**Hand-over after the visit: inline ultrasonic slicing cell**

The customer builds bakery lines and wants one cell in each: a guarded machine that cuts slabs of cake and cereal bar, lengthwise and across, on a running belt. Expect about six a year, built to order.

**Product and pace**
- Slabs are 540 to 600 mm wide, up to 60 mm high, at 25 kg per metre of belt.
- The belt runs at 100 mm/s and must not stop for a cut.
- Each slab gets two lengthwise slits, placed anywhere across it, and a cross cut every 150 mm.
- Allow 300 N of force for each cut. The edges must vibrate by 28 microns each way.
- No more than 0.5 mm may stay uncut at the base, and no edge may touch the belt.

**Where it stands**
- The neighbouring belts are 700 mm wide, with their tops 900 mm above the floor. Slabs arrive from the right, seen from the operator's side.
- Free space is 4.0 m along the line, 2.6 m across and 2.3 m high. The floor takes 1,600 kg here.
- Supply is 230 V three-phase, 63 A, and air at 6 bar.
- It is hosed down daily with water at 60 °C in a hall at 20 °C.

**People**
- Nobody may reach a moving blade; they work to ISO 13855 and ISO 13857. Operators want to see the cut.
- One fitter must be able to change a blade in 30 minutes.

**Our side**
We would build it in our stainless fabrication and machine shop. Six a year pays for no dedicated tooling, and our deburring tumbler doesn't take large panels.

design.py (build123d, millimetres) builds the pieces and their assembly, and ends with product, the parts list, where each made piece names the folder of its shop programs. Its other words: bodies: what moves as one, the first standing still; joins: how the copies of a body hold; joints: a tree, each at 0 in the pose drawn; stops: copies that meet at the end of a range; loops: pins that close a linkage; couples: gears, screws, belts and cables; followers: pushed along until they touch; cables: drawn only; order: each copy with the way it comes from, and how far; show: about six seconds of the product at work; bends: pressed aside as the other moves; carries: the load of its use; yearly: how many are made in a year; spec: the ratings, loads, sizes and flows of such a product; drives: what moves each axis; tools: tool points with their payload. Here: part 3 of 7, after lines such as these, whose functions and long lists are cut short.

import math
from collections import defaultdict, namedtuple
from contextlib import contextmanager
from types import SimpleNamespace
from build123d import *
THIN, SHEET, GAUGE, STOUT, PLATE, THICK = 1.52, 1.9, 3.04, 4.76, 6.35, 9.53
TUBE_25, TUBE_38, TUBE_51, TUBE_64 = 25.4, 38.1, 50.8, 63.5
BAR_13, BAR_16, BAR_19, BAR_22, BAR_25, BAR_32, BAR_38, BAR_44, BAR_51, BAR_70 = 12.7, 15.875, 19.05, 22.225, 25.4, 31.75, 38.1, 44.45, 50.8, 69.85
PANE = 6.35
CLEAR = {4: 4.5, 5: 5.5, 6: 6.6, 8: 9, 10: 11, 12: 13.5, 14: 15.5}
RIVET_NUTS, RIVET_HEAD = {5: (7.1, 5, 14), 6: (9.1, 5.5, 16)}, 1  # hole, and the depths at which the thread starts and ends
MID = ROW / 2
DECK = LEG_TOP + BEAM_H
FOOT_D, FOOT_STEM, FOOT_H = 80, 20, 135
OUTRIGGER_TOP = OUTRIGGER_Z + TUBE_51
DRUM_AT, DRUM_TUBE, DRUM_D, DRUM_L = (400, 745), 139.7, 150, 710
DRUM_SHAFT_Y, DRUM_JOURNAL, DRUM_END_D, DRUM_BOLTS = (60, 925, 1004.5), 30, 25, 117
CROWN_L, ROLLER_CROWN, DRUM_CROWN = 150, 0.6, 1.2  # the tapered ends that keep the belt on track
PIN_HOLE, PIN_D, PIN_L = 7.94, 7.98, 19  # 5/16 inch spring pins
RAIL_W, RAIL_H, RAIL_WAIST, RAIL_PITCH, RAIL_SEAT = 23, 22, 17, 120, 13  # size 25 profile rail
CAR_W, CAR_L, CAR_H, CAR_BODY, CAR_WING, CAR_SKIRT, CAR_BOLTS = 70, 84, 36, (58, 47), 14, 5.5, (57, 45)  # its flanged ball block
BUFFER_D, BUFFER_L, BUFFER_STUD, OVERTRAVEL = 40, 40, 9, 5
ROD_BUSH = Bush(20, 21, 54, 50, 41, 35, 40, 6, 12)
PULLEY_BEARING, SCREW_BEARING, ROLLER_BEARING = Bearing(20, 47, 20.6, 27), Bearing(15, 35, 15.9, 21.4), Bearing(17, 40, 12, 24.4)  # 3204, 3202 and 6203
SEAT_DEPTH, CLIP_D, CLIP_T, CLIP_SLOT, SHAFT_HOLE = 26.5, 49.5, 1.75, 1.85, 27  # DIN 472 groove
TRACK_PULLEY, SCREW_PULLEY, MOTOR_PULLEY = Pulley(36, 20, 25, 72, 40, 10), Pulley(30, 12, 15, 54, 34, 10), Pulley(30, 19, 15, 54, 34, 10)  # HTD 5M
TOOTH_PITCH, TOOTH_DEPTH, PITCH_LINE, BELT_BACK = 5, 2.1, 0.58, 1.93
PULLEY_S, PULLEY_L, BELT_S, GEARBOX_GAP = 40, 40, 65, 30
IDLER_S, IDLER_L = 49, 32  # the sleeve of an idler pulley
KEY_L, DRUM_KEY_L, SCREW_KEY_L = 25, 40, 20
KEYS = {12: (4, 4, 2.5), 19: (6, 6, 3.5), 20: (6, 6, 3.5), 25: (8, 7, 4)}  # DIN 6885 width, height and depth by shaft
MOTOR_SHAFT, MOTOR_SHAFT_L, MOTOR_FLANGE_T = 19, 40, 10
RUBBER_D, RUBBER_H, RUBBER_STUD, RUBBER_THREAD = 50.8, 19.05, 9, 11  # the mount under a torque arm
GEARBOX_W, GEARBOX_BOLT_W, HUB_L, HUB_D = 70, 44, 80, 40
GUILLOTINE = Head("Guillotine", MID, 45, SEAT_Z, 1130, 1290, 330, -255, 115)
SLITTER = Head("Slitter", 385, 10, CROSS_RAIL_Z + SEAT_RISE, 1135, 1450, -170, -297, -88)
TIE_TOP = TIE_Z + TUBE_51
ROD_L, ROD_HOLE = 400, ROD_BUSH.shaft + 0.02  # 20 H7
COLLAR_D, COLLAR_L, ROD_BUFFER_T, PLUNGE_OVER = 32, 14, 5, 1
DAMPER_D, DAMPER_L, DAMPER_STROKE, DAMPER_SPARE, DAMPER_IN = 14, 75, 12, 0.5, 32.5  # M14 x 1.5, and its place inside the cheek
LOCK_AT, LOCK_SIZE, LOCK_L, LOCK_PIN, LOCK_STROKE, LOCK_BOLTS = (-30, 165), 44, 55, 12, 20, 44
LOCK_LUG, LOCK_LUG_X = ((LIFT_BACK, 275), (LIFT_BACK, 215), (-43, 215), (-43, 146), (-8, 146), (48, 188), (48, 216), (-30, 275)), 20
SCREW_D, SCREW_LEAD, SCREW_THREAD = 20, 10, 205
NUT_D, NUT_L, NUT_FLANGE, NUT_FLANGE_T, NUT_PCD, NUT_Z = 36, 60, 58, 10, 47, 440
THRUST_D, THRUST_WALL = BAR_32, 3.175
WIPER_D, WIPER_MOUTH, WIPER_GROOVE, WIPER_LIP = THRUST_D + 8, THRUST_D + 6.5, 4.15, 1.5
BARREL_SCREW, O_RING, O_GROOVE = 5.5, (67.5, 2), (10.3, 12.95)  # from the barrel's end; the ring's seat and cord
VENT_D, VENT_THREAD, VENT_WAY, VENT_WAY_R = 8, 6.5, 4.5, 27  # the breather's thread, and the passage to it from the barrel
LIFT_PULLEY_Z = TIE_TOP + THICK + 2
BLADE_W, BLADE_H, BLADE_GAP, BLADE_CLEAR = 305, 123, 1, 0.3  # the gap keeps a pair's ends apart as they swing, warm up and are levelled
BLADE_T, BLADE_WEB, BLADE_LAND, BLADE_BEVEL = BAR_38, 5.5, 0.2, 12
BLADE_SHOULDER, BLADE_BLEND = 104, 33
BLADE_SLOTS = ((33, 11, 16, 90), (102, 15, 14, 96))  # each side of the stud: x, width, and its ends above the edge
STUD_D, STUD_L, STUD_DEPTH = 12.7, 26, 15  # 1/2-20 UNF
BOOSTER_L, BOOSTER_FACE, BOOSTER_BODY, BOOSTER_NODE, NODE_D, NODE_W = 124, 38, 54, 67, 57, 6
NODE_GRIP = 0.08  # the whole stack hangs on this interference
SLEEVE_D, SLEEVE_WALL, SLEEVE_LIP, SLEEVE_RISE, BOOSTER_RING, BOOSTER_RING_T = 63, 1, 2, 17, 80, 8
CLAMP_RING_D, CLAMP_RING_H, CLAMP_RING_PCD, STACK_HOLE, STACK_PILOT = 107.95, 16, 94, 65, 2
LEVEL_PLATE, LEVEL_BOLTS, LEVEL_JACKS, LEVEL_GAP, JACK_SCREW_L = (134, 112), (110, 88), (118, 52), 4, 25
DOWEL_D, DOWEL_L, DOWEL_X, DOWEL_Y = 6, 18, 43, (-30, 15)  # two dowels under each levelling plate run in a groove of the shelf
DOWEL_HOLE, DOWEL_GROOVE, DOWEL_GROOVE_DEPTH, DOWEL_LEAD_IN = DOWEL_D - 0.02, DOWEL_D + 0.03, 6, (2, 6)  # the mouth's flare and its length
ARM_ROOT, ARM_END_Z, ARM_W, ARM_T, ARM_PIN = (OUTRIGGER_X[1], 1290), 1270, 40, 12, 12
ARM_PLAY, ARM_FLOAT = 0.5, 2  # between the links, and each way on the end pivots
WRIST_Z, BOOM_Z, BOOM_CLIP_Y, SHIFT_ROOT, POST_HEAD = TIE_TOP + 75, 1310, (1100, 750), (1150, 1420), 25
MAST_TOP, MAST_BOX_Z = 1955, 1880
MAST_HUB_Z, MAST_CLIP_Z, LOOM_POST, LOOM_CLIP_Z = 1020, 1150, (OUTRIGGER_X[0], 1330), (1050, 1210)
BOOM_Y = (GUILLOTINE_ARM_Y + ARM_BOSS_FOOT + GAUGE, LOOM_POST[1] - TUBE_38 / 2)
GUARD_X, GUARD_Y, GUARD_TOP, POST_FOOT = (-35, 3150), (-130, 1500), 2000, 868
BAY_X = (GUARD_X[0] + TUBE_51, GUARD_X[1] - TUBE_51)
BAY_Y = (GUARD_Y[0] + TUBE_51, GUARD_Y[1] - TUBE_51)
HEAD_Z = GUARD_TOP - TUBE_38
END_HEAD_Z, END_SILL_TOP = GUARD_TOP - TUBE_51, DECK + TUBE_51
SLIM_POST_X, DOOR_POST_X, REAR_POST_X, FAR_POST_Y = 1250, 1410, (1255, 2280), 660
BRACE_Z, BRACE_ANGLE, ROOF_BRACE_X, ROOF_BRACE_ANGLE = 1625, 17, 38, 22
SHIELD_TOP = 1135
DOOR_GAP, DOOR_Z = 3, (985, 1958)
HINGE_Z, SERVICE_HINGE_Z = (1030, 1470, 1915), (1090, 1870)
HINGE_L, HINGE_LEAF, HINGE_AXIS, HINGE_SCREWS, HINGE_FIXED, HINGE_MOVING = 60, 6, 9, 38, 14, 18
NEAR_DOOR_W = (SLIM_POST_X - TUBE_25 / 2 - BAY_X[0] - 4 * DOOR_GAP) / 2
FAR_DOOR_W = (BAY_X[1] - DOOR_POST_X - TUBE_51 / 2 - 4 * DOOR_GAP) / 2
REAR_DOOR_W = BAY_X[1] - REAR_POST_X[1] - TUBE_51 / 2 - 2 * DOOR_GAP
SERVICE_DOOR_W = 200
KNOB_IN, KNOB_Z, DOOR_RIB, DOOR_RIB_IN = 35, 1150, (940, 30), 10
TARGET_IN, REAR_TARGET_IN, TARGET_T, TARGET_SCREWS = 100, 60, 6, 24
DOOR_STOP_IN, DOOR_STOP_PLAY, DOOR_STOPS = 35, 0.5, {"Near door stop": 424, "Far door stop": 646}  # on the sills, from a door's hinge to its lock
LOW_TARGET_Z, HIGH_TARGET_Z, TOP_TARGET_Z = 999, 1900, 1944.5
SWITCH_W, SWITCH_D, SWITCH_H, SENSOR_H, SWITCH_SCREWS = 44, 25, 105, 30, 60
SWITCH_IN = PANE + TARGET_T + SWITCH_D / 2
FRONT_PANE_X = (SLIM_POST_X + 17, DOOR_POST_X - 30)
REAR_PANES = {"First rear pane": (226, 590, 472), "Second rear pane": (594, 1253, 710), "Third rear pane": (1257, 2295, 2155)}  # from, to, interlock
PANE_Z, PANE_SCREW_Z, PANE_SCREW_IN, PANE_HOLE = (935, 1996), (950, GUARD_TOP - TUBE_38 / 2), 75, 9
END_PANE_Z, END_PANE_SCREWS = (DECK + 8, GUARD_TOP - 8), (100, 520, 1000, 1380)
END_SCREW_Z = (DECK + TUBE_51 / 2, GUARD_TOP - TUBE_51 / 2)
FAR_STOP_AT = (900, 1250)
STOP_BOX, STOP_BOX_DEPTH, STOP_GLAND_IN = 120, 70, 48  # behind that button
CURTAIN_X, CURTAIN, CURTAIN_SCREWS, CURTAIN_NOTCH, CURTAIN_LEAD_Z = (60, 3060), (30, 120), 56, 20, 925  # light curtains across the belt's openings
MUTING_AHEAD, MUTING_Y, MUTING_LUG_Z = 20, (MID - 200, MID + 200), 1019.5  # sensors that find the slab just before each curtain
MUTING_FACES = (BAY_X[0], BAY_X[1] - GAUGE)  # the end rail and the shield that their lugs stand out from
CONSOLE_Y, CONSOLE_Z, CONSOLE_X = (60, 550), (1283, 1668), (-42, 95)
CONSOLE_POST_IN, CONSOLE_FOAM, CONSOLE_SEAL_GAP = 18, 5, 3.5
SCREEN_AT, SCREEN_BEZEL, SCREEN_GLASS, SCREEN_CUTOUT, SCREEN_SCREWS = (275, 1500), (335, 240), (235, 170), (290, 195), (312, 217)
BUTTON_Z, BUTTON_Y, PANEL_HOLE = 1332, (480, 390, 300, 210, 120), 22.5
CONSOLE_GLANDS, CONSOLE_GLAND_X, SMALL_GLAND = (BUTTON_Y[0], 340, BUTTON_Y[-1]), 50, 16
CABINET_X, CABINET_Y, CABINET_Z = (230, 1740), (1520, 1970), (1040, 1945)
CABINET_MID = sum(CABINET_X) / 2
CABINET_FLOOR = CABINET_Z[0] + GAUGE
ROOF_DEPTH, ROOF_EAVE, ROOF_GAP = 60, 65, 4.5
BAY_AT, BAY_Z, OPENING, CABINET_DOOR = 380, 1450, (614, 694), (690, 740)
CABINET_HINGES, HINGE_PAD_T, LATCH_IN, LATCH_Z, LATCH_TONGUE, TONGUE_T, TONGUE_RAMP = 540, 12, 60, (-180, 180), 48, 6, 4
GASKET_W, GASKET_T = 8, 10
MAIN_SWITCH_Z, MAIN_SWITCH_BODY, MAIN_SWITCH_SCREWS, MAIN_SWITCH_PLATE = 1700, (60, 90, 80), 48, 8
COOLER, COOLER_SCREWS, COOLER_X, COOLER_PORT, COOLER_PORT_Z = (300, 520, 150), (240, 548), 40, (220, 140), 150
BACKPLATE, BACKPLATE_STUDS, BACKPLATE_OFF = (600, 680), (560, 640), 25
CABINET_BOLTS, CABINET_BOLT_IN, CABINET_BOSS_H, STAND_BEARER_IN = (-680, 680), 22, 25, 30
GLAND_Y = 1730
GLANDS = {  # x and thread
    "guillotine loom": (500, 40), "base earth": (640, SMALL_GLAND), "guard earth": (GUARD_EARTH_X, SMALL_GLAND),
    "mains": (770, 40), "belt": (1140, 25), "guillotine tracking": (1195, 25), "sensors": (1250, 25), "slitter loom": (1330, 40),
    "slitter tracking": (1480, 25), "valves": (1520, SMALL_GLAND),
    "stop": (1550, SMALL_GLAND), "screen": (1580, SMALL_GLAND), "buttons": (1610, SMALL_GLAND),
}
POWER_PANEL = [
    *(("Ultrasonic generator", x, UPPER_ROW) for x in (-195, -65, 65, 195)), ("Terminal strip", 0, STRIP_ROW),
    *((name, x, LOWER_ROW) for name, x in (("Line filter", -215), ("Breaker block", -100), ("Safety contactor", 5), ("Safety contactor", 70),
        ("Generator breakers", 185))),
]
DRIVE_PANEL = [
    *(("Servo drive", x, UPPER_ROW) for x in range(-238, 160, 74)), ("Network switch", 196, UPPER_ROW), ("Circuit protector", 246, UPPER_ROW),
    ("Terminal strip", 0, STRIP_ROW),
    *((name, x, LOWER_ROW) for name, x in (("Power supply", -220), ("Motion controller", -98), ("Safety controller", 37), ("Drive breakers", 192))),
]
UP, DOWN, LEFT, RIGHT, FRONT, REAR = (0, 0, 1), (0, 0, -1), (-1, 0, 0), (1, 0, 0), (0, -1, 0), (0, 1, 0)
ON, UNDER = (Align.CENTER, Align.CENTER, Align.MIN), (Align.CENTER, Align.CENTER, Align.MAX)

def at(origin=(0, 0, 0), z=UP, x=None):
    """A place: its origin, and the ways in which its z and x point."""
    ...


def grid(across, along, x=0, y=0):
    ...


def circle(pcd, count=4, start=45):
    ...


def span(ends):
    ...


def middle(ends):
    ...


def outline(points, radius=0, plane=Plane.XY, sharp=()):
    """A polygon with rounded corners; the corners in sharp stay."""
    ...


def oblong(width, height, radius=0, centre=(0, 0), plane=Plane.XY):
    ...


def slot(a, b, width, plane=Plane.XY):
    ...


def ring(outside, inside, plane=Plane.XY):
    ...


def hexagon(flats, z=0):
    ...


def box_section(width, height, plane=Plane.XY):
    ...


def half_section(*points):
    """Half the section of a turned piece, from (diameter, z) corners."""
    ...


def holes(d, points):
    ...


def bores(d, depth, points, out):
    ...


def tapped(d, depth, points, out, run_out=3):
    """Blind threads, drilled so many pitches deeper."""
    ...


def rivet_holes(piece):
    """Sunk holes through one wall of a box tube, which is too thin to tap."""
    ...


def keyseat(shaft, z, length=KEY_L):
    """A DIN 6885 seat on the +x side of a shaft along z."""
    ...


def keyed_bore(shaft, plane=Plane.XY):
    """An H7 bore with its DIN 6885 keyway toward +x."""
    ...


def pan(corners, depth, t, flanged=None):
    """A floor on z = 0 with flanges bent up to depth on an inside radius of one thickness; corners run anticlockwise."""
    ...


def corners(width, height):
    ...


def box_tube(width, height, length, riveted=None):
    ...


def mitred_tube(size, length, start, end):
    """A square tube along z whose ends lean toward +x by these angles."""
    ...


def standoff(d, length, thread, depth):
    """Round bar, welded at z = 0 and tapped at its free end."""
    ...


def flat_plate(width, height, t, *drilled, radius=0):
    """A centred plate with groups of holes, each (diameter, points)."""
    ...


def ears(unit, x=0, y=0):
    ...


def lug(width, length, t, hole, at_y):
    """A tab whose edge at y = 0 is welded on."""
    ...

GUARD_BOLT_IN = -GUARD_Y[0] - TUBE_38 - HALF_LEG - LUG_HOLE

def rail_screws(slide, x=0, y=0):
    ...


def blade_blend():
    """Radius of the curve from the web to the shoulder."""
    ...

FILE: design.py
def make_blade():
    """A half-wave horn: the edge lies along x, the stud along y. Slots and web even out its stroke, and keep the other modes away.
    The slots end near the edge, where the web is little strained, and the long blend thickens it toward the node."""
    wedge = (BLADE_WEB - BLADE_LAND) / 2 / math.tan(math.radians(BLADE_BEVEL))
    with BuildPart() as blade:
        with BuildSketch(Plane.YZ):
            with BuildLine():
                Polyline((0, 0), (0, BLADE_LAND / 2), (wedge, BLADE_WEB / 2), (BLADE_BLEND, BLADE_WEB / 2))
                RadiusArc((BLADE_BLEND, BLADE_WEB / 2), (BLADE_SHOULDER, BLADE_T / 2), -blade_blend())
                Polyline((BLADE_SHOULDER, BLADE_T / 2), (BLADE_H, BLADE_T / 2), (BLADE_H, 0), (0, 0))
            make_face()
            mirror(about=Plane.XZ)
        extrude(amount=BLADE_W / 2, both=True)
        for x, width, low, high in BLADE_SLOTS:
            for side in (-1, 1):
                extrude(slot((side * x, low + width / 2), (side * x, high - width / 2), width), BLADE_T, both=True, mode=Mode.SUBTRACT)
        tapped(STUD_D, STUD_DEPTH, [(0, BLADE_H, 0)], REAR)
    return blade.part


def make_booster():
    """A half wave, thick toward the blade, so that it lessens the stroke; the band at its node is pressed into the sleeve."""
    low, high, band = BOOSTER_NODE - NODE_W / 2, BOOSTER_NODE + NODE_W / 2, NODE_D + NODE_GRIP
    with BuildPart() as booster:
        revolve(half_section((0, 0), (BOOSTER_FACE, 0), (BOOSTER_BODY, 8), (BOOSTER_BODY, low), (band, low), (band, high),
            (BOOSTER_FACE + 10, high), (BOOSTER_FACE, high + 9), (BOOSTER_FACE, BOOSTER_L), (0, BOOSTER_L)), Axis.Z)
        tapped(STUD_D, STUD_DEPTH, [(0, 0, 0)], DOWN)
        tapped(STUD_D, STUD_DEPTH, [(0, 0, BOOSTER_L)], UP)
        for side in (-1, 1):
            bores(6.2, 8, [(side * BOOSTER_BODY / 2, 0, 18)], (side, 0, 0))  # for a pin spanner
    return booster.part


def make_nodal_sleeve():
    """The node lies on z = 0. The thin wall gives to the booster's swelling, so that the flange stands still."""
    h, bore, top = NODE_W / 2, SLEEVE_D - 2 * SLEEVE_WALL, SLEEVE_RISE + BOOSTER_RING_T
    lip, flange = NODE_D - 2 * SLEEVE_LIP, BOOSTER_RING - 0.02  # 80 g6
    with BuildPart() as sleeve:
        revolve(half_section((NODE_D + 1, -h), (SLEEVE_D, -h), (SLEEVE_D, SLEEVE_RISE), (flange, SLEEVE_RISE), (flange, top), (bore, top),
            (bore, h + SLEEVE_LIP), (lip, h + SLEEVE_LIP), (lip, h), (NODE_D, h), (NODE_D, 0.5 - h)), Axis.Z)
    return sleeve.part


def make_levelling_plate():
    """The nodal sleeve's flange is centred in its 80 H7 recess, which is bored in one set-up with the dowels' holes."""
    floor = THICK - STACK_PILOT
    with BuildPart() as plate:
        extrude(oblong(*LEVEL_PLATE, 6), THICK)
        revolve(half_section((0, 0), (STACK_HOLE, 0), (STACK_HOLE, floor), (BOOSTER_RING, floor), (BOOSTER_RING, THICK - 0.3),
            (BOOSTER_RING + 0.6, THICK), (0, THICK)), Axis.Z, mode=Mode.SUBTRACT)
        holes(CLEAR[8], grid(*LEVEL_BOLTS))
        holes(6, [*grid(*LEVEL_JACKS), *circle(CLAMP_RING_PCD, start=0)])
        holes(DOWEL_HOLE, [(DOWEL_X, y) for y in DOWEL_Y])
    return plate.part


def make_clamp_ring():
    """Stands 0.2 clear of the levelling plate, so that it squeezes the nodal sleeve's flange."""
    seat, deep = BOOSTER_RING + 0.2, BOOSTER_RING_T - STACK_PILOT
    with BuildPart() as clamp:
        revolve(half_section((seat + 1, 0.2), (CLAMP_RING_D, 0.2), (CLAMP_RING_D, CLAMP_RING_H - 1), (CLAMP_RING_D - 2, CLAMP_RING_H),
            (STACK_HOLE, CLAMP_RING_H), (STACK_HOLE, deep), (seat, deep), (seat, 0.7)), Axis.Z)
        holes(CLEAR[6], circle(CLAMP_RING_PCD, start=0))
    return clamp.part


# ======== Guard: one TIG weldment, glazed with polycarbonate

def hinge_heights(heights):
    return [z + side * HINGE_SCREWS / 2 for z in heights for side in (-1, 1)]


Post = namedtuple("Post", "width depth low high side hinges")  # its door lies toward side along x
POSTS = {
    "Left corner post": Post(TUBE_51, TUBE_51, POST_FOOT, GUARD_TOP - GAUGE, 1, HINGE_Z),
    "Right corner post": Post(TUBE_51, TUBE_51, POST_FOOT, GUARD_TOP - GAUGE, -1, HINGE_Z),
    "Service corner post": Post(TUBE_51, TUBE_51, POST_FOOT, GUARD_TOP - GAUGE, -1, SERVICE_HINGE_Z),
    "Slim post": Post(TUBE_25, TUBE_38, DECK, HEAD_Z, -1, HINGE_Z),
    "Door post": Post(TUBE_51, TUBE_38, DECK, HEAD_Z, 1, HINGE_Z),
}


def post(piece):
    width, depth, low, high, _, _ = POSTS[piece]
    return box_tube(width, depth, high - low, piece)


def make_left_corner_post():
    return post("Left corner post")


def make_right_corner_post():
    return post("Right corner post")


def make_service_corner_post():
    return post("Service corner post")


def make_slim_post():
    return post("Slim post")


def make_door_post():
    return post("Door post")


def make_rear_post():
    return box_tube(TUBE_51, TUBE_38, HEAD_Z - DECK)


Door = namedtuple("Door", "name piece jamb side out width target tall hinges")  # tall: its upper lock is the tall switch
DOORS = (
    Door("first door", "Near door", BAY_X[0], 1, -1, NEAR_DOOR_W, TARGET_IN, False, HINGE_Z),
    Door("second door", "Near door", SLIM_POST_X - TUBE_25 / 2, -1, -1, NEAR_DOOR_W, TARGET_IN, False, HINGE_Z),
    Door("third door", "Far door", DOOR_POST_X + TUBE_51 / 2, 1, -1, FAR_DOOR_W, TARGET_IN, True, HINGE_Z),
    Door("fourth door", "Far door", BAY_X[1], -1, -1, FAR_DOOR_W, TARGET_IN, True, HINGE_Z),
    Door("rear door", "Rear door", BAY_X[1], -1, 1, REAR_DOOR_W, REAR_TARGET_IN, True, HINGE_Z),
    Door("service door", "Service door", BAY_X[0], 1, 1, SERVICE_DOOR_W, REAR_TARGET_IN, False, SERVICE_HINGE_Z),
)


Interlock = namedtuple("Interlock", "x out high piece inset")
INTERLOCKS = sorted([  # a door is locked at both of its free corners; the fixed panes lie outside the frame
    *(Interlock(d.jamb + d.side * (DOOR_GAP + d.width - d.target), d.out, high, "Door switch" if high and d.tall else "Door sensor", SWITCH_IN)
        for d in DOORS for high in (False, True)),
    *(Interlock(x, 1, True, "Door switch", SWITCH_IN - PANE) for _, _, x in REAR_PANES.values()),
])


def interlocks(out, high):
    """Those along the front (out -1) or rear rail, at the top or on the sill."""
    return [lock for lock in INTERLOCKS if (lock.out, lock.high) == (out, high)]


def pane_screw_x(x0, x1):
    count, inset = max(2, math.ceil((x1 - x0) / 500)), min(PANE_SCREW_IN, round((x1 - x0) / 4))
    return [x0 + inset + k * (x1 - x0 - 2 * inset) / (count - 1) for k in range(count)]


LONG_RAILS = {"Front top rail": (-1, True), "Rear top rail": (1, True), "Front sill": (-1, False), "Rear sill": (1, False)}


def rail_seats(out, high):
    """For a long rail's interlocks and panes."""
    half = (TUBE_38 if high else TUBE_64) / 2
    axis, face = (HEAD_Z + half, -1) if high else (DECK - half, 1)
    panes = [p[:2] for p in REAR_PANES.values()] if out > 0 else [FRONT_PANE_X]
    return [(5, [(lock.x + k * SWITCH_SCREWS / 2, out * (TUBE_38 / 2 - lock.inset), face * half) for lock in interlocks(out, high) for k in (-1, 1)], (0, 0, face)),
            (6, [(x, out * TUBE_38 / 2, PANE_SCREW_Z[high] - axis) for ends in panes for x in pane_screw_x(*ends)], (0, out, 0))]


def long_rail(piece):
    with BuildPart() as rail:
        extrude(box_section(TUBE_38, TUBE_38 if LONG_RAILS[piece][1] else TUBE_64, Plane.YZ.offset(BAY_X[0])), span(BAY_X))
        rivet_holes(piece)
    return rail.part


def make_front_top_rail():
    return long_rail("Front top rail")


def make_rear_top_rail():
    return long_rail("Rear top rail")

def make_front_sill():
    return long_rail("Front sill")


def make_rear_sill():
    return long_rail("Rear sill")


def make_end_rail():
    with BuildPart() as rail:
        extrude(box_section(TUBE_51, TUBE_51, Plane.XZ.offset(-BAY_Y[1])), span(BAY_Y))
        rivet_holes("End rail")
    return rail.part


def make_roof_tie():
    return box_tube(TUBE_51, TUBE_38, span(GUARD_Y) - 2 * TUBE_38)


def make_far_post():
    return box_tube(TUBE_51, TUBE_51, END_HEAD_Z - END_SILL_TOP)


def make_console_post():
    return box_tube(TUBE_51, TUBE_51, END_HEAD_Z - CONSOLE_Z[1])


def make_console_leg():
    return box_tube(TUBE_51, TUBE_51, CONSOLE_Z[0] - END_SILL_TOP)


def make_end_brace():
    return mitred_tube(TUBE_25, (BAY_Y[1] - MID - TUBE_51 / 2) / math.cos(math.radians(BRACE_ANGLE)), BRACE_ANGLE, BRACE_ANGLE)


def make_roof_brace():
    return mitred_tube(TUBE_25, (span(GUARD_Y) - 2 * TUBE_38) / math.cos(math.radians(ROOF_BRACE_ANGLE)), ROOF_BRACE_ANGLE, ROOF_BRACE_ANGLE)


def make_infeed_shield():
    return flat_plate(span(BAY_Y) - 20, SHIELD_TOP - DECK - 20, GAUGE, radius=8)


def make_guard_tab():
    return lug(36, GUARD_BOLT_IN + 16, THICK, CLEAR[12], GUARD_BOLT_IN)


def make_near_door_stop():
    """Stands behind a door's foot, so that a hand or a hip can't push the pane in."""
    return flat_plate(DOOR_STOPS["Near door stop"], PLATE, BAR_19)


def make_far_door_stop():
    return flat_plate(DOOR_STOPS["Far door stop"], PLATE, BAR_19)


MUTING_REACH = [abs(x + MUTING_AHEAD - face) for x, face in zip(CURTAIN_X, MUTING_FACES)]


def muting_lug(end):
    """It passes above the curtain's beams; M18 x 1."""
    return lug(34, MUTING_REACH[end] + 17, PLATE, 18, MUTING_REACH[end])


def make_outfeed_sensor_lug():
    return muting_lug(0)


def make_infeed_sensor_lug():
    return muting_lug(1)


def make_hinge_strip():
    """Spreads a hinge's screws over the polycarbonate."""
    return flat_plate(20, HINGE_L - 4, GAUGE, (CLEAR[5], [(0, z) for z in hinge_heights([0])]), radius=4)


def make_door_rib():
    """Stiffens a door's free edge between its two locks."""
    return flat_plate(*DOOR_RIB, PANE, radius=3)


def target_screws(x, z):
    return [(x + k * TARGET_SCREWS / 2, z) for k in (-1, 1)]


def target_heights(door):
    return LOW_TARGET_Z, HIGH_TARGET_Z if door.tall else TOP_TARGET_Z


def door_pane(door):
    """Its hinged edge lies on x = 0."""
    with BuildPart() as pane:
        extrude(oblong(door.width, span(DOOR_Z), 6, (door.width / 2, middle(DOOR_Z))), PANE)
        holes(CLEAR[5], [(HINGE_MOVING - DOOR_GAP / 2, z) for z in hinge_heights(door.hinges)])
        holes(CLEAR[4], [p for z in target_heights(door) for p in target_screws(door.width - door.target, z)])
        holes(CLEAR[5], [(door.width - KNOB_IN, KNOB_Z)])
    return pane.part


def make_near_door():
    return door_pane(DOORS[0])


def make_far_door():
    return door_pane(DOORS[2])


def make_rear_door():
    return door_pane(DOORS[4])


def make_service_door():
    return door_pane(DOORS[5])


def fixed_pane(x0, x1, interlock=None):
    with BuildPart() as pane:
        extrude(oblong(x1 - x0, span(PANE_Z), 6, ((x0 + x1) / 2, middle(PANE_Z))), PANE)
        holes(PANE_HOLE, [(x, z) for x in pane_screw_x(x0, x1) for z in PANE_SCREW_Z])
        if interlock:
            holes(CLEAR[4], target_screws(interlock, HIGH_TARGET_Z))
    return pane.part


def make_front_pane():
    return fixed_pane(*FRONT_PANE_X)


def make_first_rear_pane():
    return fixed_pane(*REAR_PANES["First rear pane"])


def make_second_rear_pane():
    return fixed_pane(*REAR_PANES["Second rear pane"])


def make_third_rear_pane():
    return fixed_pane(*REAR_PANES["Third rear pane"])


END_PANE_HOLES = [(y, z) for y in END_PANE_SCREWS for z in END_SCREW_Z]
STOP_STUDS = STOP_BOX - 2 * CONSOLE_POST_IN


def end_pane():
    extrude(oblong(span(GUARD_Y) - 40, span(END_PANE_Z), 6, (middle(GUARD_Y), middle(END_PANE_Z))), PANE)
    holes(PANE_HOLE, END_PANE_HOLES)


def make_near_end_pane():
    with BuildPart() as pane:
        end_pane()
        extrude(oblong(span(CONSOLE_Y) + 8, span(CONSOLE_Z) + 8, 6, (middle(CONSOLE_Y), middle(CONSOLE_Z))), PANE, mode=Mode.SUBTRACT)
    return pane.part


def make_far_end_pane():
    with BuildPart() as pane:
        end_pane()
        holes(PANEL_HOLE, [FAR_STOP_AT])
        holes(CLEAR[6], grid(STOP_STUDS, STOP_STUDS, *FAR_STOP_AT))
    return pane.part


def make_stop_box():
    """Shuts in the contacts of the infeed's stop button; the end pane is its lid."""
    with BuildPart() as box:
        pan(corners(STOP_BOX, STOP_BOX), STOP_BOX_DEPTH - CONSOLE_SEAL_GAP, SHEET)
        bores(SMALL_GLAND + 0.5, SHEET, [(STOP_BOX / 2, 0, STOP_BOX_DEPTH - STOP_GLAND_IN)], RIGHT)
    return box.part


def make_stop_box_stud():
    return standoff(BAR_13, STOP_BOX_DEPTH - SHEET, 6, 14)


def make_stop_box_gasket():
    return gasket(STOP_BOX + 4, STOP_BOX + 4, 9, CONSOLE_FOAM, 4)


# ======== Console

CONSOLE_POSTS = grid(span(CONSOLE_Y) - 2 * CONSOLE_POST_IN, span(CONSOLE_Z) - 2 * CONSOLE_POST_IN)


def on_fascia(y, z):
    return middle(CONSOLE_Y) - y, z - middle(CONSOLE_Z)


def make_console_box():
    with BuildPart() as box:
        pan(corners(span(CONSOLE_Y), span(CONSOLE_Z)), span(CONSOLE_X) - CONSOLE_SEAL_GAP, SHEET)
        bores(SMALL_GLAND + 0.5, SHEET, [(middle(CONSOLE_Y) - y, -span(CONSOLE_Z) / 2, CONSOLE_X[1] - CONSOLE_GLAND_X) for y in CONSOLE_GLANDS], FRONT)
    return box.part


def make_console_stud():
    return standoff(BAR_13, span(CONSOLE_X) - SHEET, 6, 14)


FASCIA = (span(CONSOLE_Y) + 4, span(CONSOLE_Z) + 4)


def gasket(width, height, band, t, radius):
    """Foam, drawn free; it is squeezed by 28 to 30%."""
    with BuildPart() as foam:
        extrude(oblong(width, height, radius), t)
        extrude(oblong(width - 2 * band, height - 2 * band, max(radius - band, 2)), t, mode=Mode.SUBTRACT)
    return foam.part


def make_console_gasket():
    return gasket(*FASCIA, 9, CONSOLE_FOAM, 4)


def make_console_fascia():
    with BuildPart() as fascia:
        extrude(oblong(*FASCIA, 4), GAUGE)
        extrude(oblong(*SCREEN_CUTOUT, 3, on_fascia(*SCREEN_AT)), GAUGE, mode=Mode.SUBTRACT)
        holes(CLEAR[4], grid(*SCREEN_SCREWS, *on_fascia(*SCREEN_AT)))
        holes(PANEL_HOLE, [on_fascia(y, BUTTON_Z) for y in BUTTON_Y])
        holes(CLEAR[6], CONSOLE_POSTS)
    return fascia.part


# ======== Cabinet

CABINET_WALL_H = CABINET_Z[1] - SHEET - CABINET_FLOOR


def make_cabinet_floor():
    glands = [(thread + 0.5, [(x - CABINET_MID, GLAND_Y - middle(CABINET_Y))]) for x, thread in GLANDS.values()]
    return flat_plate(span(CABINET_X), span(CABINET_Y), GAUGE, *glands)


def make_cabinet_boss():
    return standoff(BAR_25, CABINET_BOSS_H, 8, 16)


def make_cabinet_wall():
    """Half the front and one side."""
    with BuildPart() as wall:
        pan(corners(span(CABINET_X) / 2, CABINET_WALL_H), span(CABINET_Y), SHEET, flanged=[1])
    return wall.part


def make_cabinet_frame():
    with BuildPart() as frame:
        extrude(oblong(span(CABINET_X), span(CABINET_Z) - SHEET, 0, (0, middle(CABINET_Z) - SHEET / 2)), STOUT)
        for side in (-1, 1):
            extrude(oblong(*OPENING, 12, (side * BAY_AT, BAY_Z)), STOUT, mode=Mode.SUBTRACT)
        holes(PANEL_HOLE, [(0, MAIN_SWITCH_Z)])
        holes(CLEAR[4], grid(MAIN_SWITCH_SCREWS, MAIN_SWITCH_SCREWS, 0, MAIN_SWITCH_Z))
    return frame.part


def make_cabinet_roof():
    with BuildPart() as roof:
        pan(corners(span(CABINET_X) + 2 * ROOF_GAP, span(CABINET_Y) + ROOF_GAP + ROOF_EAVE), ROOF_DEPTH, SHEET)
    return roof.part


def make_hinge_pad():
    return flat_plate(BAR_25, BAR_70, HINGE_PAD_T, (5, [(0, z) for z in hinge_heights([0])]))


CABINET_HINGE_Z = (-CABINET_HINGES / 2, CABINET_HINGES / 2)
LATCH_X = LATCH_IN - CABINET_DOOR[0] / 2
CABINET_DOOR_SCREWS = [((CABINET_DOOR[0] + DOOR_GAP) / 2 - HINGE_MOVING, z) for z in hinge_heights(CABINET_HINGE_Z)]


def cabinet_door(cooled):
    """Hinged along its +x edge."""
    with BuildPart() as door:
        extrude(oblong(*CABINET_DOOR, 10), STOUT)
        holes(CLEAR[5], CABINET_DOOR_SCREWS)
        holes(PANEL_HOLE, [(LATCH_X, z) for z in LATCH_Z])
        if cooled:
            holes(CLEAR[6], grid(*COOLER_SCREWS, COOLER_X))
            for z in (-COOLER_PORT_Z, COOLER_PORT_Z):  # the cooler's inner air loop
                extrude(oblong(*COOLER_PORT, 10, (COOLER_X, z)), STOUT, mode=Mode.SUBTRACT)
    return door.part


def make_cabinet_door():
    return cabinet_door(False)


def make_cooler_door():
    return cabinet_door(True)


def make_door_gasket():
    """Runs inside the hinges' screws."""
    return gasket(*(side + 2 * GASKET_W + 2 for side in OPENING), GASKET_W, GASKET_T, 25)


def make_backplate_stud():
    return standoff(BAR_19, BACKPLATE_OFF, 6, 14)


def backplate(units):
    return flat_plate(*BACKPLATE, THICK, (CLEAR[6], grid(*BACKPLATE_STUDS)), (5, [p for unit in units for p in ears(*unit)]), radius=8)


def make_power_backplate():
    return backplate(POWER_PANEL)


def make_drive_backplate():
    return backplate(DRIVE_PANEL)


# ======== Rivet nuts in each box tube: thread, places and the way out

RIVET_SEATS = {
    "Cable mast": [
        (5, [(0, -TUBE_38 / 2, z) for _, z in ears("Interlock box", 0, MAST_BOX_Z - OUTRIGGER_TOP)], FRONT),
        (5, [(0, TUBE_38 / 2, z) for _, z in ears("Junction box", 0, MAST_HUB_Z - OUTRIGGER_TOP)], REAR),
        (5, [(TUBE_38 / 2, 0, MAST_CLIP_Z - OUTRIGGER_TOP)], RIGHT),
    ],
    "Loom post": [(5, [(0, -TUBE_38 / 2, z - OUTRIGGER_TOP) for z in LOOM_CLIP_Z], FRONT)],
    "Loom boom": [(5, [(0, TUBE_38 / 2, BOOM_Y[1] - y) for y in BOOM_CLIP_Y], REAR)],
    **{f"{head.name} tie": [(5, [(x, 0, TUBE_51 / 2) for _, x in ears("Junction box", 0, head.box) + ears("Sensor hub", 0, head.hub)], UP)]
        for head in (GUILLOTINE, SLITTER)},
    **{piece: [(5, [(p.side * (p.width / 2 + DOOR_GAP / 2 - HINGE_FIXED), -p.depth / 2, z - p.low) for z in hinge_heights(p.hinges)], FRONT)]
        for piece, p in POSTS.items()},
    **{piece: rail_seats(*where) for piece, where in LONG_RAILS.items()},
    "End rail": [(6, [(TUBE_51 / 2, y, 0) for y in END_PANE_SCREWS], RIGHT)],
}


# ======== Bought: fasteners

CAP_HEADS = {4: (7, 3), 5: (8.5, 4), 6: (10, 5), 8: (13, 6)}  # diameter and key
BUTTON_HEADS = {4: (7.6, 2.2, 2.5), 5: (9.5, 2.75, 3), 6: (10.5, 3.3, 4)}  # diameter, height and key
HEX_HEADS = {4: (7, 2.8, 3.2), 6: (10, 4, 5.2), 8: (13, 5.3, 6.8), 10: (16, 6.4, 8.4), 12: (18, 7.5, 10.8), 14: (21, 8.8, 12.8), 20: (30, 12.5, 18)}  # flats, bolt's head and nut
WASHERS = {6: (18, 1.6), 8: (24, 2), 10: (30, 2.5)}  # ISO 7093: diameter and thickness
FINE_NUTS = {12: (1, 17, 4), 14: (1.5, 19, 6), 15: (1, 22, 8), 16: (1.5, 22, 5), 18: (1, 24, 4), 22: (1.5, 27, 5), 25: (1.5, 32, 6), 40: (1.5, 50, 7)}  # pitch, flats and height
STOP_NUTS = {6: 7, 10: 11.4}  # height


def shank(d, length):
    return [(0, -length), (d - 1.2, -length), (d, 0.6 - length)]


def make_cap_screw(d, length):
    head, key = CAP_HEADS[d]
    with BuildPart() as screw:
        revolve(half_section(*shank(d, length), (d, 0), (head, 0), (head, 0.9 * d), (head - 0.2 * d, d), (0, d)), Axis.Z)
        extrude(hexagon(key, d), -0.55 * d, mode=Mode.SUBTRACT)
    return screw.part


def make_button_screw(d, length):
    head, height, key = BUTTON_HEADS[d]
    with BuildPart() as screw:
        with BuildSketch(Plane.XZ):
            with BuildLine():
                Polyline((0.45 * d, height), (0, height), *[(r / 2, z) for r, z in shank(d, length)], (d / 2, 0), (head / 2, 0), (head / 2, 0.15 * height))
                RadiusArc((head / 2, 0.15 * height), (0.45 * d, height), -d)
            make_face()
        revolve(axis=Axis.Z)
        extrude(hexagon(key, height), -0.6 * height, mode=Mode.SUBTRACT)
    return screw.part


def make_sunk_screw(d, length):
    with BuildPart() as screw:
        revolve(half_section(*shank(d, length), (d, -0.62 * d), (2.24 * d, 0), (0, 0)), Axis.Z)
        extrude(hexagon(d - 2 - (d > 6)), -0.4 * d, mode=Mode.SUBTRACT)
    return screw.part


def make_hex_bolt(d, length):
    flats, height, _ = HEX_HEADS[d]
    with BuildPart() as bolt:
        revolve(half_section(*shank(d, length), (d, 0), (0, 0)), Axis.Z)
        extrude(hexagon(flats), height)
    return bolt.part


def make_set_screw(d, length):
    with BuildPart() as screw:
        revolve(half_section(*shank(d, length), (d, 0), (0, 0)), Axis.Z)
        extrude(hexagon(d / 2), -0.5 * d, mode=Mode.SUBTRACT)
    return screw.part


def hex_nut(d, flats, height):
    with BuildPart() as nut:
        extrude(hexagon(flats), height)
        holes(d, [(0, 0)])
    return nut.part


def make_nut(d):
    return hex_nut(d, HEX_HEADS[d][0], HEX_HEADS[d][2])


def make_lock_nut(d):
    return hex_nut(d, *FINE_NUTS[d][1:])


def make_stop_nut(d):
    flats, _, height = HEX_HEADS[d]
    with BuildPart() as nut:
        extrude(hexagon(flats), height)
        Cylinder(flats / 2 - 0.4, STOP_NUTS[d], align=ON)
        holes(d, [(0, 0)])
    return nut.part


def make_rivet_nut(d):
    body, start, end = RIVET_NUTS[d]
    with BuildPart() as nut:  # without the fold that it throws behind the wall
        revolve(half_section((d + 0.6, 0), (body + 2 * RIVET_HEAD, 0), (body, -RIVET_HEAD), (body, -end - 2), (body - 2, -end - 3),
            (0, -end - 3), (0, -end - 1), (d, -end - 1), (d, -start), (d + 0.6, -start)), Axis.Z)
    return nut.part


BONDED_SEAL_T = 1


def make_bonded_seal():
    with BuildPart() as seal:  # ring and lip as one, as tightened
        extrude(ring(11, 6.7), BONDED_SEAL_T)
    return seal.part


def on_washer(d, part):
    """A screw or nut with a captive washer, whose underside lies on z = 0."""
    outside, t = WASHERS[d]
    with BuildPart() as pair:  # the two drawn as one
        with Locations((0, 0, t)):
            add(part)
        extrude(ring(outside, d), t)
    return pair.part


def make_washer_screw(d, length):
    return on_washer(d, make_button_screw(d, length))


def make_washer_bolt(d, length):
    return on_washer(d, make_hex_bolt(d, length))


def make_washer_nut(d):
    return on_washer(d, make_stop_nut(d))


PIVOT_GRIP, ELBOW_GRIP, SHOULDER_THREAD = ARM_T + 2 * ARM_FLOAT, 2 * (ARM_T + ARM_PLAY), 16  # ISO 7379


def make_shoulder_screw(grip):
    """Its shoulder seats on z = 0."""
    with BuildPart() as screw:
        revolve(half_section(*shank(10, SHOULDER_THREAD), (10, 0), (ARM_PIN, 0), (ARM_PIN, grip), (18, grip), (18, grip + 9), (0, grip + 9)), Axis.Z)
        extrude(hexagon(6, grip + 9), -5, mode=Mode.SUBTRACT)
    return screw.part


def key_on(shaft, z, length):
    width, height, depth = KEYS[shaft]
    extrude(slot((0, z - (length - width) / 2), (0, z + (length - width) / 2), width, Plane.YZ.offset(shaft / 2 - depth)), height)


def make_key(shaft, length):
    with BuildPart() as key:
        key_on(shaft, 0, length)
    return key.part


def make_bore_circlip():
    with BuildPart() as clip:
        with BuildSketch():
            Circle(CLIP_D / 2)
            with Locations((0, -0.9)):
                Circle(CLIP_D / 2 - 3.5, mode=Mode.SUBTRACT)
            with Locations((-6, -21), (6, -21)):
                Circle(2.9)
                Circle(1.25, mode=Mode.SUBTRACT)
            Rectangle(7.3, CLIP_D, align=(Align.CENTER, Align.MAX), mode=Mode.SUBTRACT)
        extrude(amount=CLIP_T)
    return clip.part


def make_stack_stud():
    with BuildPart() as stud:
        Cylinder(STUD_D / 2, STUD_L)
        chamfer(stud.edges().filter_by(GeomType.CIRCLE), 0.8)
        extrude(hexagon(6.35, STUD_L / 2), -6, mode=Mode.SUBTRACT)
    return stud.part


def make_dowel():
    with BuildPart() as pin:
        Cylinder(DOWEL_D / 2, DOWEL_L, align=ON)
        chamfer(pin.edges().filter_by(GeomType.CIRCLE), 0.6)
    return pin.part


def make_spring_pin():
    with BuildPart() as pin:
        extrude(ring(PIN_D, PIN_D - 2.6), PIN_L / 2, both=True)
        chamfer(pin.edges().filter_by(GeomType.CIRCLE).group_by(Edge.radius)[-1], 0.6)
    return pin.part


# ======== Bought: guides, bearings and transmissions

def make_levelling_foot():
    with BuildPart() as foot:
        revolve(half_section((0, 0), (FOOT_D, 0), (FOOT_D, 6), (FOOT_D - 8, 10), (30, 17), (22, 24), (16, 26), (16, 32),
            (FOOT_STEM, 32), (FOOT_STEM, FOOT_H - 1.5), (FOOT_STEM - 3, FOOT_H), (0, FOOT_H)), Axis.Z)
    return foot.part


def make_outer_ring(bearing):
    with BuildPart() as race:
        extrude(ring(bearing.outside, bearing.ring + 0.1), bearing.width)
        chamfer(race.edges().filter_by(GeomType.CIRCLE).group_by(Edge.radius)[-1], 0.3)
    return race.part


def make_inner_ring(bearing):
    with BuildPart() as race:
        extrude(ring(bearing.ring, bearing.bore), bearing.width)
    return race.part


FLANGE_W, FLANGE_T, FLANGE_HUB, FLANGE_RING, FLANGE_GRUB_Z = 80, 14, 31, 39.7, 35.2  # UCFL206
FLANGE_GRUBS = [(x, y, 0) for x, y in circle(2, 3, 0)[:2]]  # the ways out of its two grub screws


def make_flange_bearing_housing():
    with BuildPart() as housing:
        with BuildSketch():
            Circle(FLANGE_W / 2)
            with Locations((-DRUM_BOLTS / 2, 0), (DRUM_BOLTS / 2, 0)):
                Circle(15.5)
            make_hull()
        extrude(amount=FLANGE_T)
        revolve(half_section((0, FLANGE_T), (FLANGE_W - 4, FLANGE_T), (FLANGE_W - 7, FLANGE_HUB), (0, FLANGE_HUB)), Axis.Z)
        holes(FLANGE_RING + 0.1, [(0, 0)])
        holes(16, [(-DRUM_BOLTS / 2, 0), (DRUM_BOLTS / 2, 0)])
    return housing.part


def grub_place(way, radius):
    return way[0] * radius, way[1] * radius, FLANGE_GRUB_Z


def make_flange_bearing_ring():
    with BuildPart() as race:
        extrude(ring(FLANGE_RING, DRUM_JOURNAL, Plane.XY.offset(2.1)), 38.1)
        for way in FLANGE_GRUBS:
            bores(6, 8, [grub_place(way, FLANGE_RING / 2)], way)
    return race.part


def make_drum_lagging():
    half = [(DRUM_TUBE + 0.05, DRUM_L / 2), (DRUM_D - DRUM_CROWN, DRUM_L / 2), (DRUM_D, DRUM_L / 2 - CROWN_L)]
    with BuildPart() as sleeve:
        revolve(half_section(*half, *[(d, -z) for d, z in half[::-1]]), Axis.Z)
    return sleeve.part


def rail_section(play=0):
    w, waist = RAIL_W / 2 + play, RAIL_WAIST / 2 + play
    half = [(w, 0), (w, 8), (waist, 11), (waist, 14), (w, 17), (w, RAIL_H + play)]
    return outline([*half, *[(-y, z) for y, z in half[::-1]]], plane=Plane.YZ)


def make_rail(slide):
    """Lies on z = 0, along x."""
    with BuildPart() as rail:
        extrude(rail_section(), slide.rail / 2, both=True)
        with Locations(*[(x, y, RAIL_H) for x, y in rail_screws(slide)]):
            CounterBoreHole(3.5, 5.5, RAIL_H - RAIL_SEAT)
    return rail.part


def make_rail_block():
    """Drawn as it rides on that rail."""
    length, width = CAR_BODY
    with BuildPart() as block:
        extrude(oblong(CAR_L, width, 2, plane=Plane.XY.offset(CAR_SKIRT)), CAR_H - CAR_SKIRT - 0.5)
        extrude(oblong(length, CAR_W, 2, plane=Plane.XY.offset(CAR_H)), -CAR_WING)
        extrude(rail_section(0.05), CAR_L, both=True, mode=Mode.SUBTRACT)
        holes(8, grid(*CAR_BOLTS[::-1]))
    return block.part


def make_rail_buffer():
    with BuildPart() as pad:
        revolve(half_section(*shank(8, BUFFER_STUD), (8, 0), (BUFFER_D, 0), (BUFFER_D, BUFFER_L - 5), (BUFFER_D - 6, BUFFER_L), (0, BUFFER_L)), Axis.Z)
    return pad.part


def make_rubber_mount():
    with BuildPart() as mount:
        revolve(half_section(*shank(10, RUBBER_STUD), (10, 0), (RUBBER_D, 0), (RUBBER_D, RUBBER_H), (0, RUBBER_H)), Axis.Z)
        bores(10, RUBBER_THREAD + 1, [(0, 0, RUBBER_H)], UP)
    return mount.part


def make_barrel_ring():
    """Drawn free on its seat: the barrel squeezes it by 22%."""
    root, cord = O_RING
    with BuildPart() as seal:
        Torus((root + cord) / 2, cord / 2)
    return seal.part


def make_guide_rod():
    with BuildPart() as rod:
        Cylinder(ROD_BUSH.shaft / 2, ROD_L, align=ON)
        chamfer(rod.edges().filter_by(GeomType.CIRCLE), 1)
    return rod.part


DAMPER_ROD, DAMPER_PISTON, DAMPER_NOSE = 8, (10, 6), 16


def make_damper_body():
    """The face on z = 0 is the dead stop."""
    with BuildPart() as body:
        Cylinder(DAMPER_D / 2, DAMPER_L, align=UNDER)
        bores(DAMPER_ROD + 0.1, DAMPER_NOSE, [(0, 0, 0)], UP)
        bores(DAMPER_PISTON[0] + 0.1, DAMPER_PISTON[1] + DAMPER_STROKE + DAMPER_SPARE, [(0, 0, -DAMPER_NOSE)], UP)
        extrude(hexagon(6, -DAMPER_L), 5, mode=Mode.SUBTRACT)
    return body.part


def make_damper_plunger():
    piston, foot = DAMPER_PISTON[0], -DAMPER_NOSE - DAMPER_PISTON[1]
    with BuildPart() as plunger:
        revolve(half_section((0, foot), (piston, foot), (piston, -DAMPER_NOSE), (DAMPER_ROD, -DAMPER_NOSE),
            (DAMPER_ROD, DAMPER_STROKE - 0.5), (DAMPER_ROD - 1, DAMPER_STROKE), (0, DAMPER_STROKE)), Axis.Z)
    return plunger.part


def make_bush(bush):
    """Seats on z = 0; its shaft runs along y."""
    w, neck = bush.width / 2, 0.32 * bush.width
    half = [(w, 0), (w, bush.wing), (neck, bush.wing), (neck - 6, bush.height)]
    with BuildPart() as block:
        extrude(outline([*half, *[(-x, z) for x, z in half[::-1]]], plane=Plane.XZ), bush.length / 2, both=True)
        bores(bush.shaft + 0.04, bush.length, [(0, bush.length / 2, bush.axis)], REAR)
        tapped(bush.thread, bush.deep, [(x, y, 0) for x, y in grid(bush.pitch, bush.pitch)], DOWN)
    return block.part


def make_rod_collar():
    with BuildPart() as collar:
        extrude(ring(COLLAR_D, ROD_BUSH.shaft + 0.04), COLLAR_L)
        bores(6, 8, [(COLLAR_D / 2, 0, COLLAR_L / 2)], RIGHT)
    return collar.part


PULLEY_FLANGE_T = 1.5


def tip_radius(pulley):
    return pulley.teeth * TOOTH_PITCH / (2 * math.pi) - PITCH_LINE


def belt_level(pulley):
    return pulley.hub_l + PULLEY_FLANGE_T + pulley.belt / 2 + 1


def pulley_rim(pulley):
    face = pulley.belt + 2
    with BuildSketch(Plane.XY.offset(pulley.hub_l + PULLEY_FLANGE_T)) as teeth:
        Circle(tip_radius(pulley))
        with PolarLocations(tip_radius(pulley) + 1.6 - TOOTH_DEPTH, pulley.teeth, 180 / pulley.teeth):
            Circle(1.6, mode=Mode.SUBTRACT)
    extrude(teeth.sketch, face)
    with Locations((0, 0, pulley.hub_l), (0, 0, pulley.hub_l + PULLEY_FLANGE_T + face)):
        Cylinder(pulley.flange / 2, PULLEY_FLANGE_T, align=ON)


def make_pulley(pulley):
    """Stands on its hub."""
    with BuildPart() as wheel:
        pulley_rim(pulley)
        Cylinder(pulley.hub / 2, pulley.hub_l, align=ON)
        extrude(keyed_bore(pulley.bore), PULLEY_L, mode=Mode.SUBTRACT)
        if pulley is not TRACK_PULLEY:
            bores(5, pulley.hub / 2, [(-pulley.hub / 2, 0, pulley.hub_l / 2)], LEFT)
    return wheel.part


def make_idler_pulley():
    with BuildPart() as wheel:
        pulley_rim(TRACK_PULLEY)
        holes(PULLEY_BEARING.ring + 0.1, [(0, 0)])
    return wheel.part


def make_idler_sleeve():
    with BuildPart() as sleeve:
        extrude(ring(PULLEY_BEARING.ring, TRACK_PULLEY.bore), IDLER_L)
    return sleeve.part


def make_toothed_belt(pulley, centres):
    with BuildPart() as belt:  # a closed band without its teeth
        with BuildSketch():
            SlotCenterToCenter(centres, 2 * (tip_radius(pulley) + BELT_BACK))
            SlotCenterToCenter(centres, 2 * tip_radius(pulley), mode=Mode.SUBTRACT)
        extrude(amount=pulley.belt / 2, both=True)
    return belt.part


SCREW_KEY_Z, SCREW_END = 26, 41


def make_ball_screw():
    """Its bearing's upper face lies on z = 0."""
    seat, end, journal, nut = -SCREW_BEARING.width, SCREW_PULLEY.bore, SCREW_BEARING.bore, LIFT_PULLEY_Z - TIE_TOP
    with BuildPart() as screw:
        revolve(half_section(*shank(SCREW_D, SCREW_THREAD - seat), (SCREW_D, seat), (journal, seat), (journal, nut),
            (end, nut), (end, SCREW_END - 0.5), (end - 1, SCREW_END), (0, SCREW_END)), Axis.Z)
        keyseat(end, SCREW_KEY_Z, SCREW_KEY_L)
    return screw.part


def make_ball_nut():
    bore, foot = SCREW_D + 0.1, NUT_FLANGE_T - NUT_L
    with BuildPart() as nut:
        revolve(half_section((bore, foot), (NUT_D, foot), (NUT_D, 0), (NUT_FLANGE, 0), (NUT_FLANGE, NUT_FLANGE_T), (bore, NUT_FLANGE_T)), Axis.Z)
        holes(CLEAR[6], circle(NUT_PCD))
    return nut.part


def make_rod_wiper():
    """Drawn free: the tube spreads its lip."""
    lip, neck, heel = THRUST_D - 0.8, WIPER_MOUTH - 0.5, WIPER_LIP + 4
    with BuildPart() as wiper:
        revolve(half_section((neck, 0), (neck, WIPER_LIP), (WIPER_D, WIPER_LIP), (WIPER_D, heel),
            (THRUST_D + 3, heel), (THRUST_D + 2, 1), (lip, -1.5), (lip, -2)), Axis.Z)
    return wiper.part


def make_breather():
    """Air passes through its sintered neck, under the cap."""
    flats, seat, neck, top = 12, 4, 7, 11
    with BuildPart() as vent:
        revolve(half_section(*shank(VENT_D, VENT_THREAD), (VENT_D, neck), (flats + 1, neck), (flats + 1, top - 1), (flats - 1, top), (0, top)), Axis.Z)
        extrude(hexagon(flats), seat)
        bores(VENT_WAY, VENT_THREAD + neck, [(0, 0, -VENT_THREAD)], DOWN)
    return vent.part


# ======== Bought: drives

PILOT_H, ROTOR_D, SOCKET_D, SOCKET_H, NECK_FLANGE_T, GEARBOX_THREAD = 3, 44, 24, 24, 14, 17


def motor_socket(motor):
    """The tip of the one socket for power, encoder and brake."""
    return motor.flange / 2 + SOCKET_H, 0, 30 - motor.length


def rotor_section(motor, play):
    return [(0, 60 - motor.length - play), (ROTOR_D + 2 * play, 60 - motor.length - play), (ROTOR_D + 2 * play, play - 25), (MOTOR_SHAFT + 2 * play, play - 25)]

def make_motor_case(motor):
    """Seats on z = 0, with its shaft toward +z."""
    body = motor.flange - 4
    with BuildPart() as case:
        revolve(half_section(*rotor_section(motor, 0.05), (MOTOR_SHAFT + 0.1, PILOT_H), (motor.pilot, PILOT_H), (motor.pilot, 0),
            (body, 0), (body, 6 - motor.length), (body - 12, -motor.length), (0, -motor.length)), Axis.Z)
        with BuildSketch():
            RectangleRounded(motor.flange, motor.flange, 8)
            Circle(body / 2 - 2, mode=Mode.SUBTRACT)
            with Locations(*grid(motor.bolt, motor.bolt)):
                Circle(CLEAR[motor.screw] / 2, mode=Mode.SUBTRACT)
        extrude(amount=-MOTOR_FLANGE_T)
        with Locations(at(motor_socket(motor), RIGHT)):
            Cylinder(SOCKET_D / 2, SOCKET_H + 8, align=UNDER)
    return case.part


def make_motor_rotor(motor):
    with BuildPart() as rotor:
        revolve(half_section(*rotor_section(motor, 0), (MOTOR_SHAFT, MOTOR_SHAFT_L - 1), (MOTOR_SHAFT - 2, MOTOR_SHAFT_L), (0, MOTOR_SHAFT_L)), Axis.Z)
        key_on(MOTOR_SHAFT, MOTOR_SHAFT_L - KEY_L / 2 - 2, KEY_L)
    return rotor.part


INPUT_D, INPUT_RACE, INPUT_RACE_Z, INPUT_RACE_L = 34, 46, 46, 14


def neck_end(gearbox):
    return gearbox.side / 2 + gearbox.neck


def gearbox_feet(gearbox):
    return [(x, -gearbox.side / 2, z) for x, z in grid(gearbox.bolts, GEARBOX_BOLT_W)]


def gearbox_flange(gearbox):
    return [(neck_end(gearbox), y, z) for y, z in grid(gearbox.motor.bolt, gearbox.motor.bolt)]


def make_gearbox_case(gearbox):
    """Its hollow output lies along z, its input along x; it stands on its -y face."""
    motor, end = gearbox.motor, neck_end(gearbox)
    with BuildPart() as case:
        extrude(oblong(gearbox.side, gearbox.side, 6), GEARBOX_W / 2, both=True)
        with Locations(at((0, 0, 0), RIGHT)):
            Cylinder(GEARBOX_W / 2 - 2, end, align=ON)
        extrude(oblong(motor.flange, motor.flange, 8, plane=Plane.YZ.offset(end)), -NECK_FLANGE_T)
        holes(HUB_D + 0.1, [(0, 0)])
        bores(INPUT_D + 0.1, end, [(end, 0, 0)], RIGHT)
        bores(INPUT_RACE + 0.1, INPUT_RACE_L + 0.1, [(end - INPUT_RACE_Z + 0.05, 0, 0)], RIGHT)
        bores(motor.pilot + 0.05, PILOT_H + 1, [(end, 0, 0)], RIGHT)
        bores(motor.screw, NECK_FLANGE_T, gearbox_flange(gearbox), RIGHT)
        tapped(8, GEARBOX_THREAD, gearbox_feet(gearbox), FRONT)
    return case.part


def make_gearbox_output(gearbox):
    with BuildPart() as hub:
        Cylinder(HUB_D / 2, HUB_L)
        extrude(keyed_bore(gearbox.bore), HUB_L, both=True, mode=Mode.SUBTRACT)
    return hub.part


def make_gearbox_input(gearbox):
    """The motor's face lies on z = 0."""
    with BuildPart() as hub:
        race, end = INPUT_RACE_Z + INPUT_RACE_L, neck_end(gearbox) - HUB_D / 2 - 0.1
        revolve(half_section((0, PILOT_H + 2), (INPUT_D, PILOT_H + 2), (INPUT_D, INPUT_RACE_Z), (INPUT_RACE, INPUT_RACE_Z),
            (INPUT_RACE, race), (INPUT_D, race), (INPUT_D, end - 8), (10, end), (0, end)), Axis.Z)
        extrude(keyed_bore(MOTOR_SHAFT), MOTOR_SHAFT_L + 2, mode=Mode.SUBTRACT)
    return hub.part


LOCK_BORE, LOCK_PISTON, LOCK_NOSE = 25, 10, 14


def make_lock_cylinder():
    """Seats on z = 0; a spring drives its pin toward -z."""
    with BuildPart() as barrel:
        with BuildSketch():
            RectangleRounded(LOCK_SIZE, LOCK_SIZE, 5, rotation=45)
        extrude(amount=LOCK_L)
        bores(LOCK_BORE + 0.1, LOCK_PISTON + LOCK_STROKE, [(0, 0, LOCK_NOSE)], DOWN)
        bores(LOCK_PIN + 0.1, LOCK_NOSE, [(0, 0, 0)], DOWN)
        holes(CLEAR[5], [(side * LOCK_BOLTS / 2, 0) for side in (-1, 1)])
        with Locations((0, 0, LOCK_L)):
            Cylinder(6, 12, align=ON)
    return barrel.part


def make_lock_pin():
    tip = -THICK - LOCK_LUG_X - 2
    with BuildPart() as pin:
        revolve(half_section((0, tip), (LOCK_PIN - 3, tip), (LOCK_PIN, tip + 2), (LOCK_PIN, LOCK_NOSE), (LOCK_BORE, LOCK_NOSE),
            (LOCK_BORE, LOCK_NOSE + LOCK_PISTON), (0, LOCK_NOSE + LOCK_PISTON)), Axis.Z)
    return pin.part


CONVERTER_PORT_X, CONVERTER_PORT_H = 16, 16
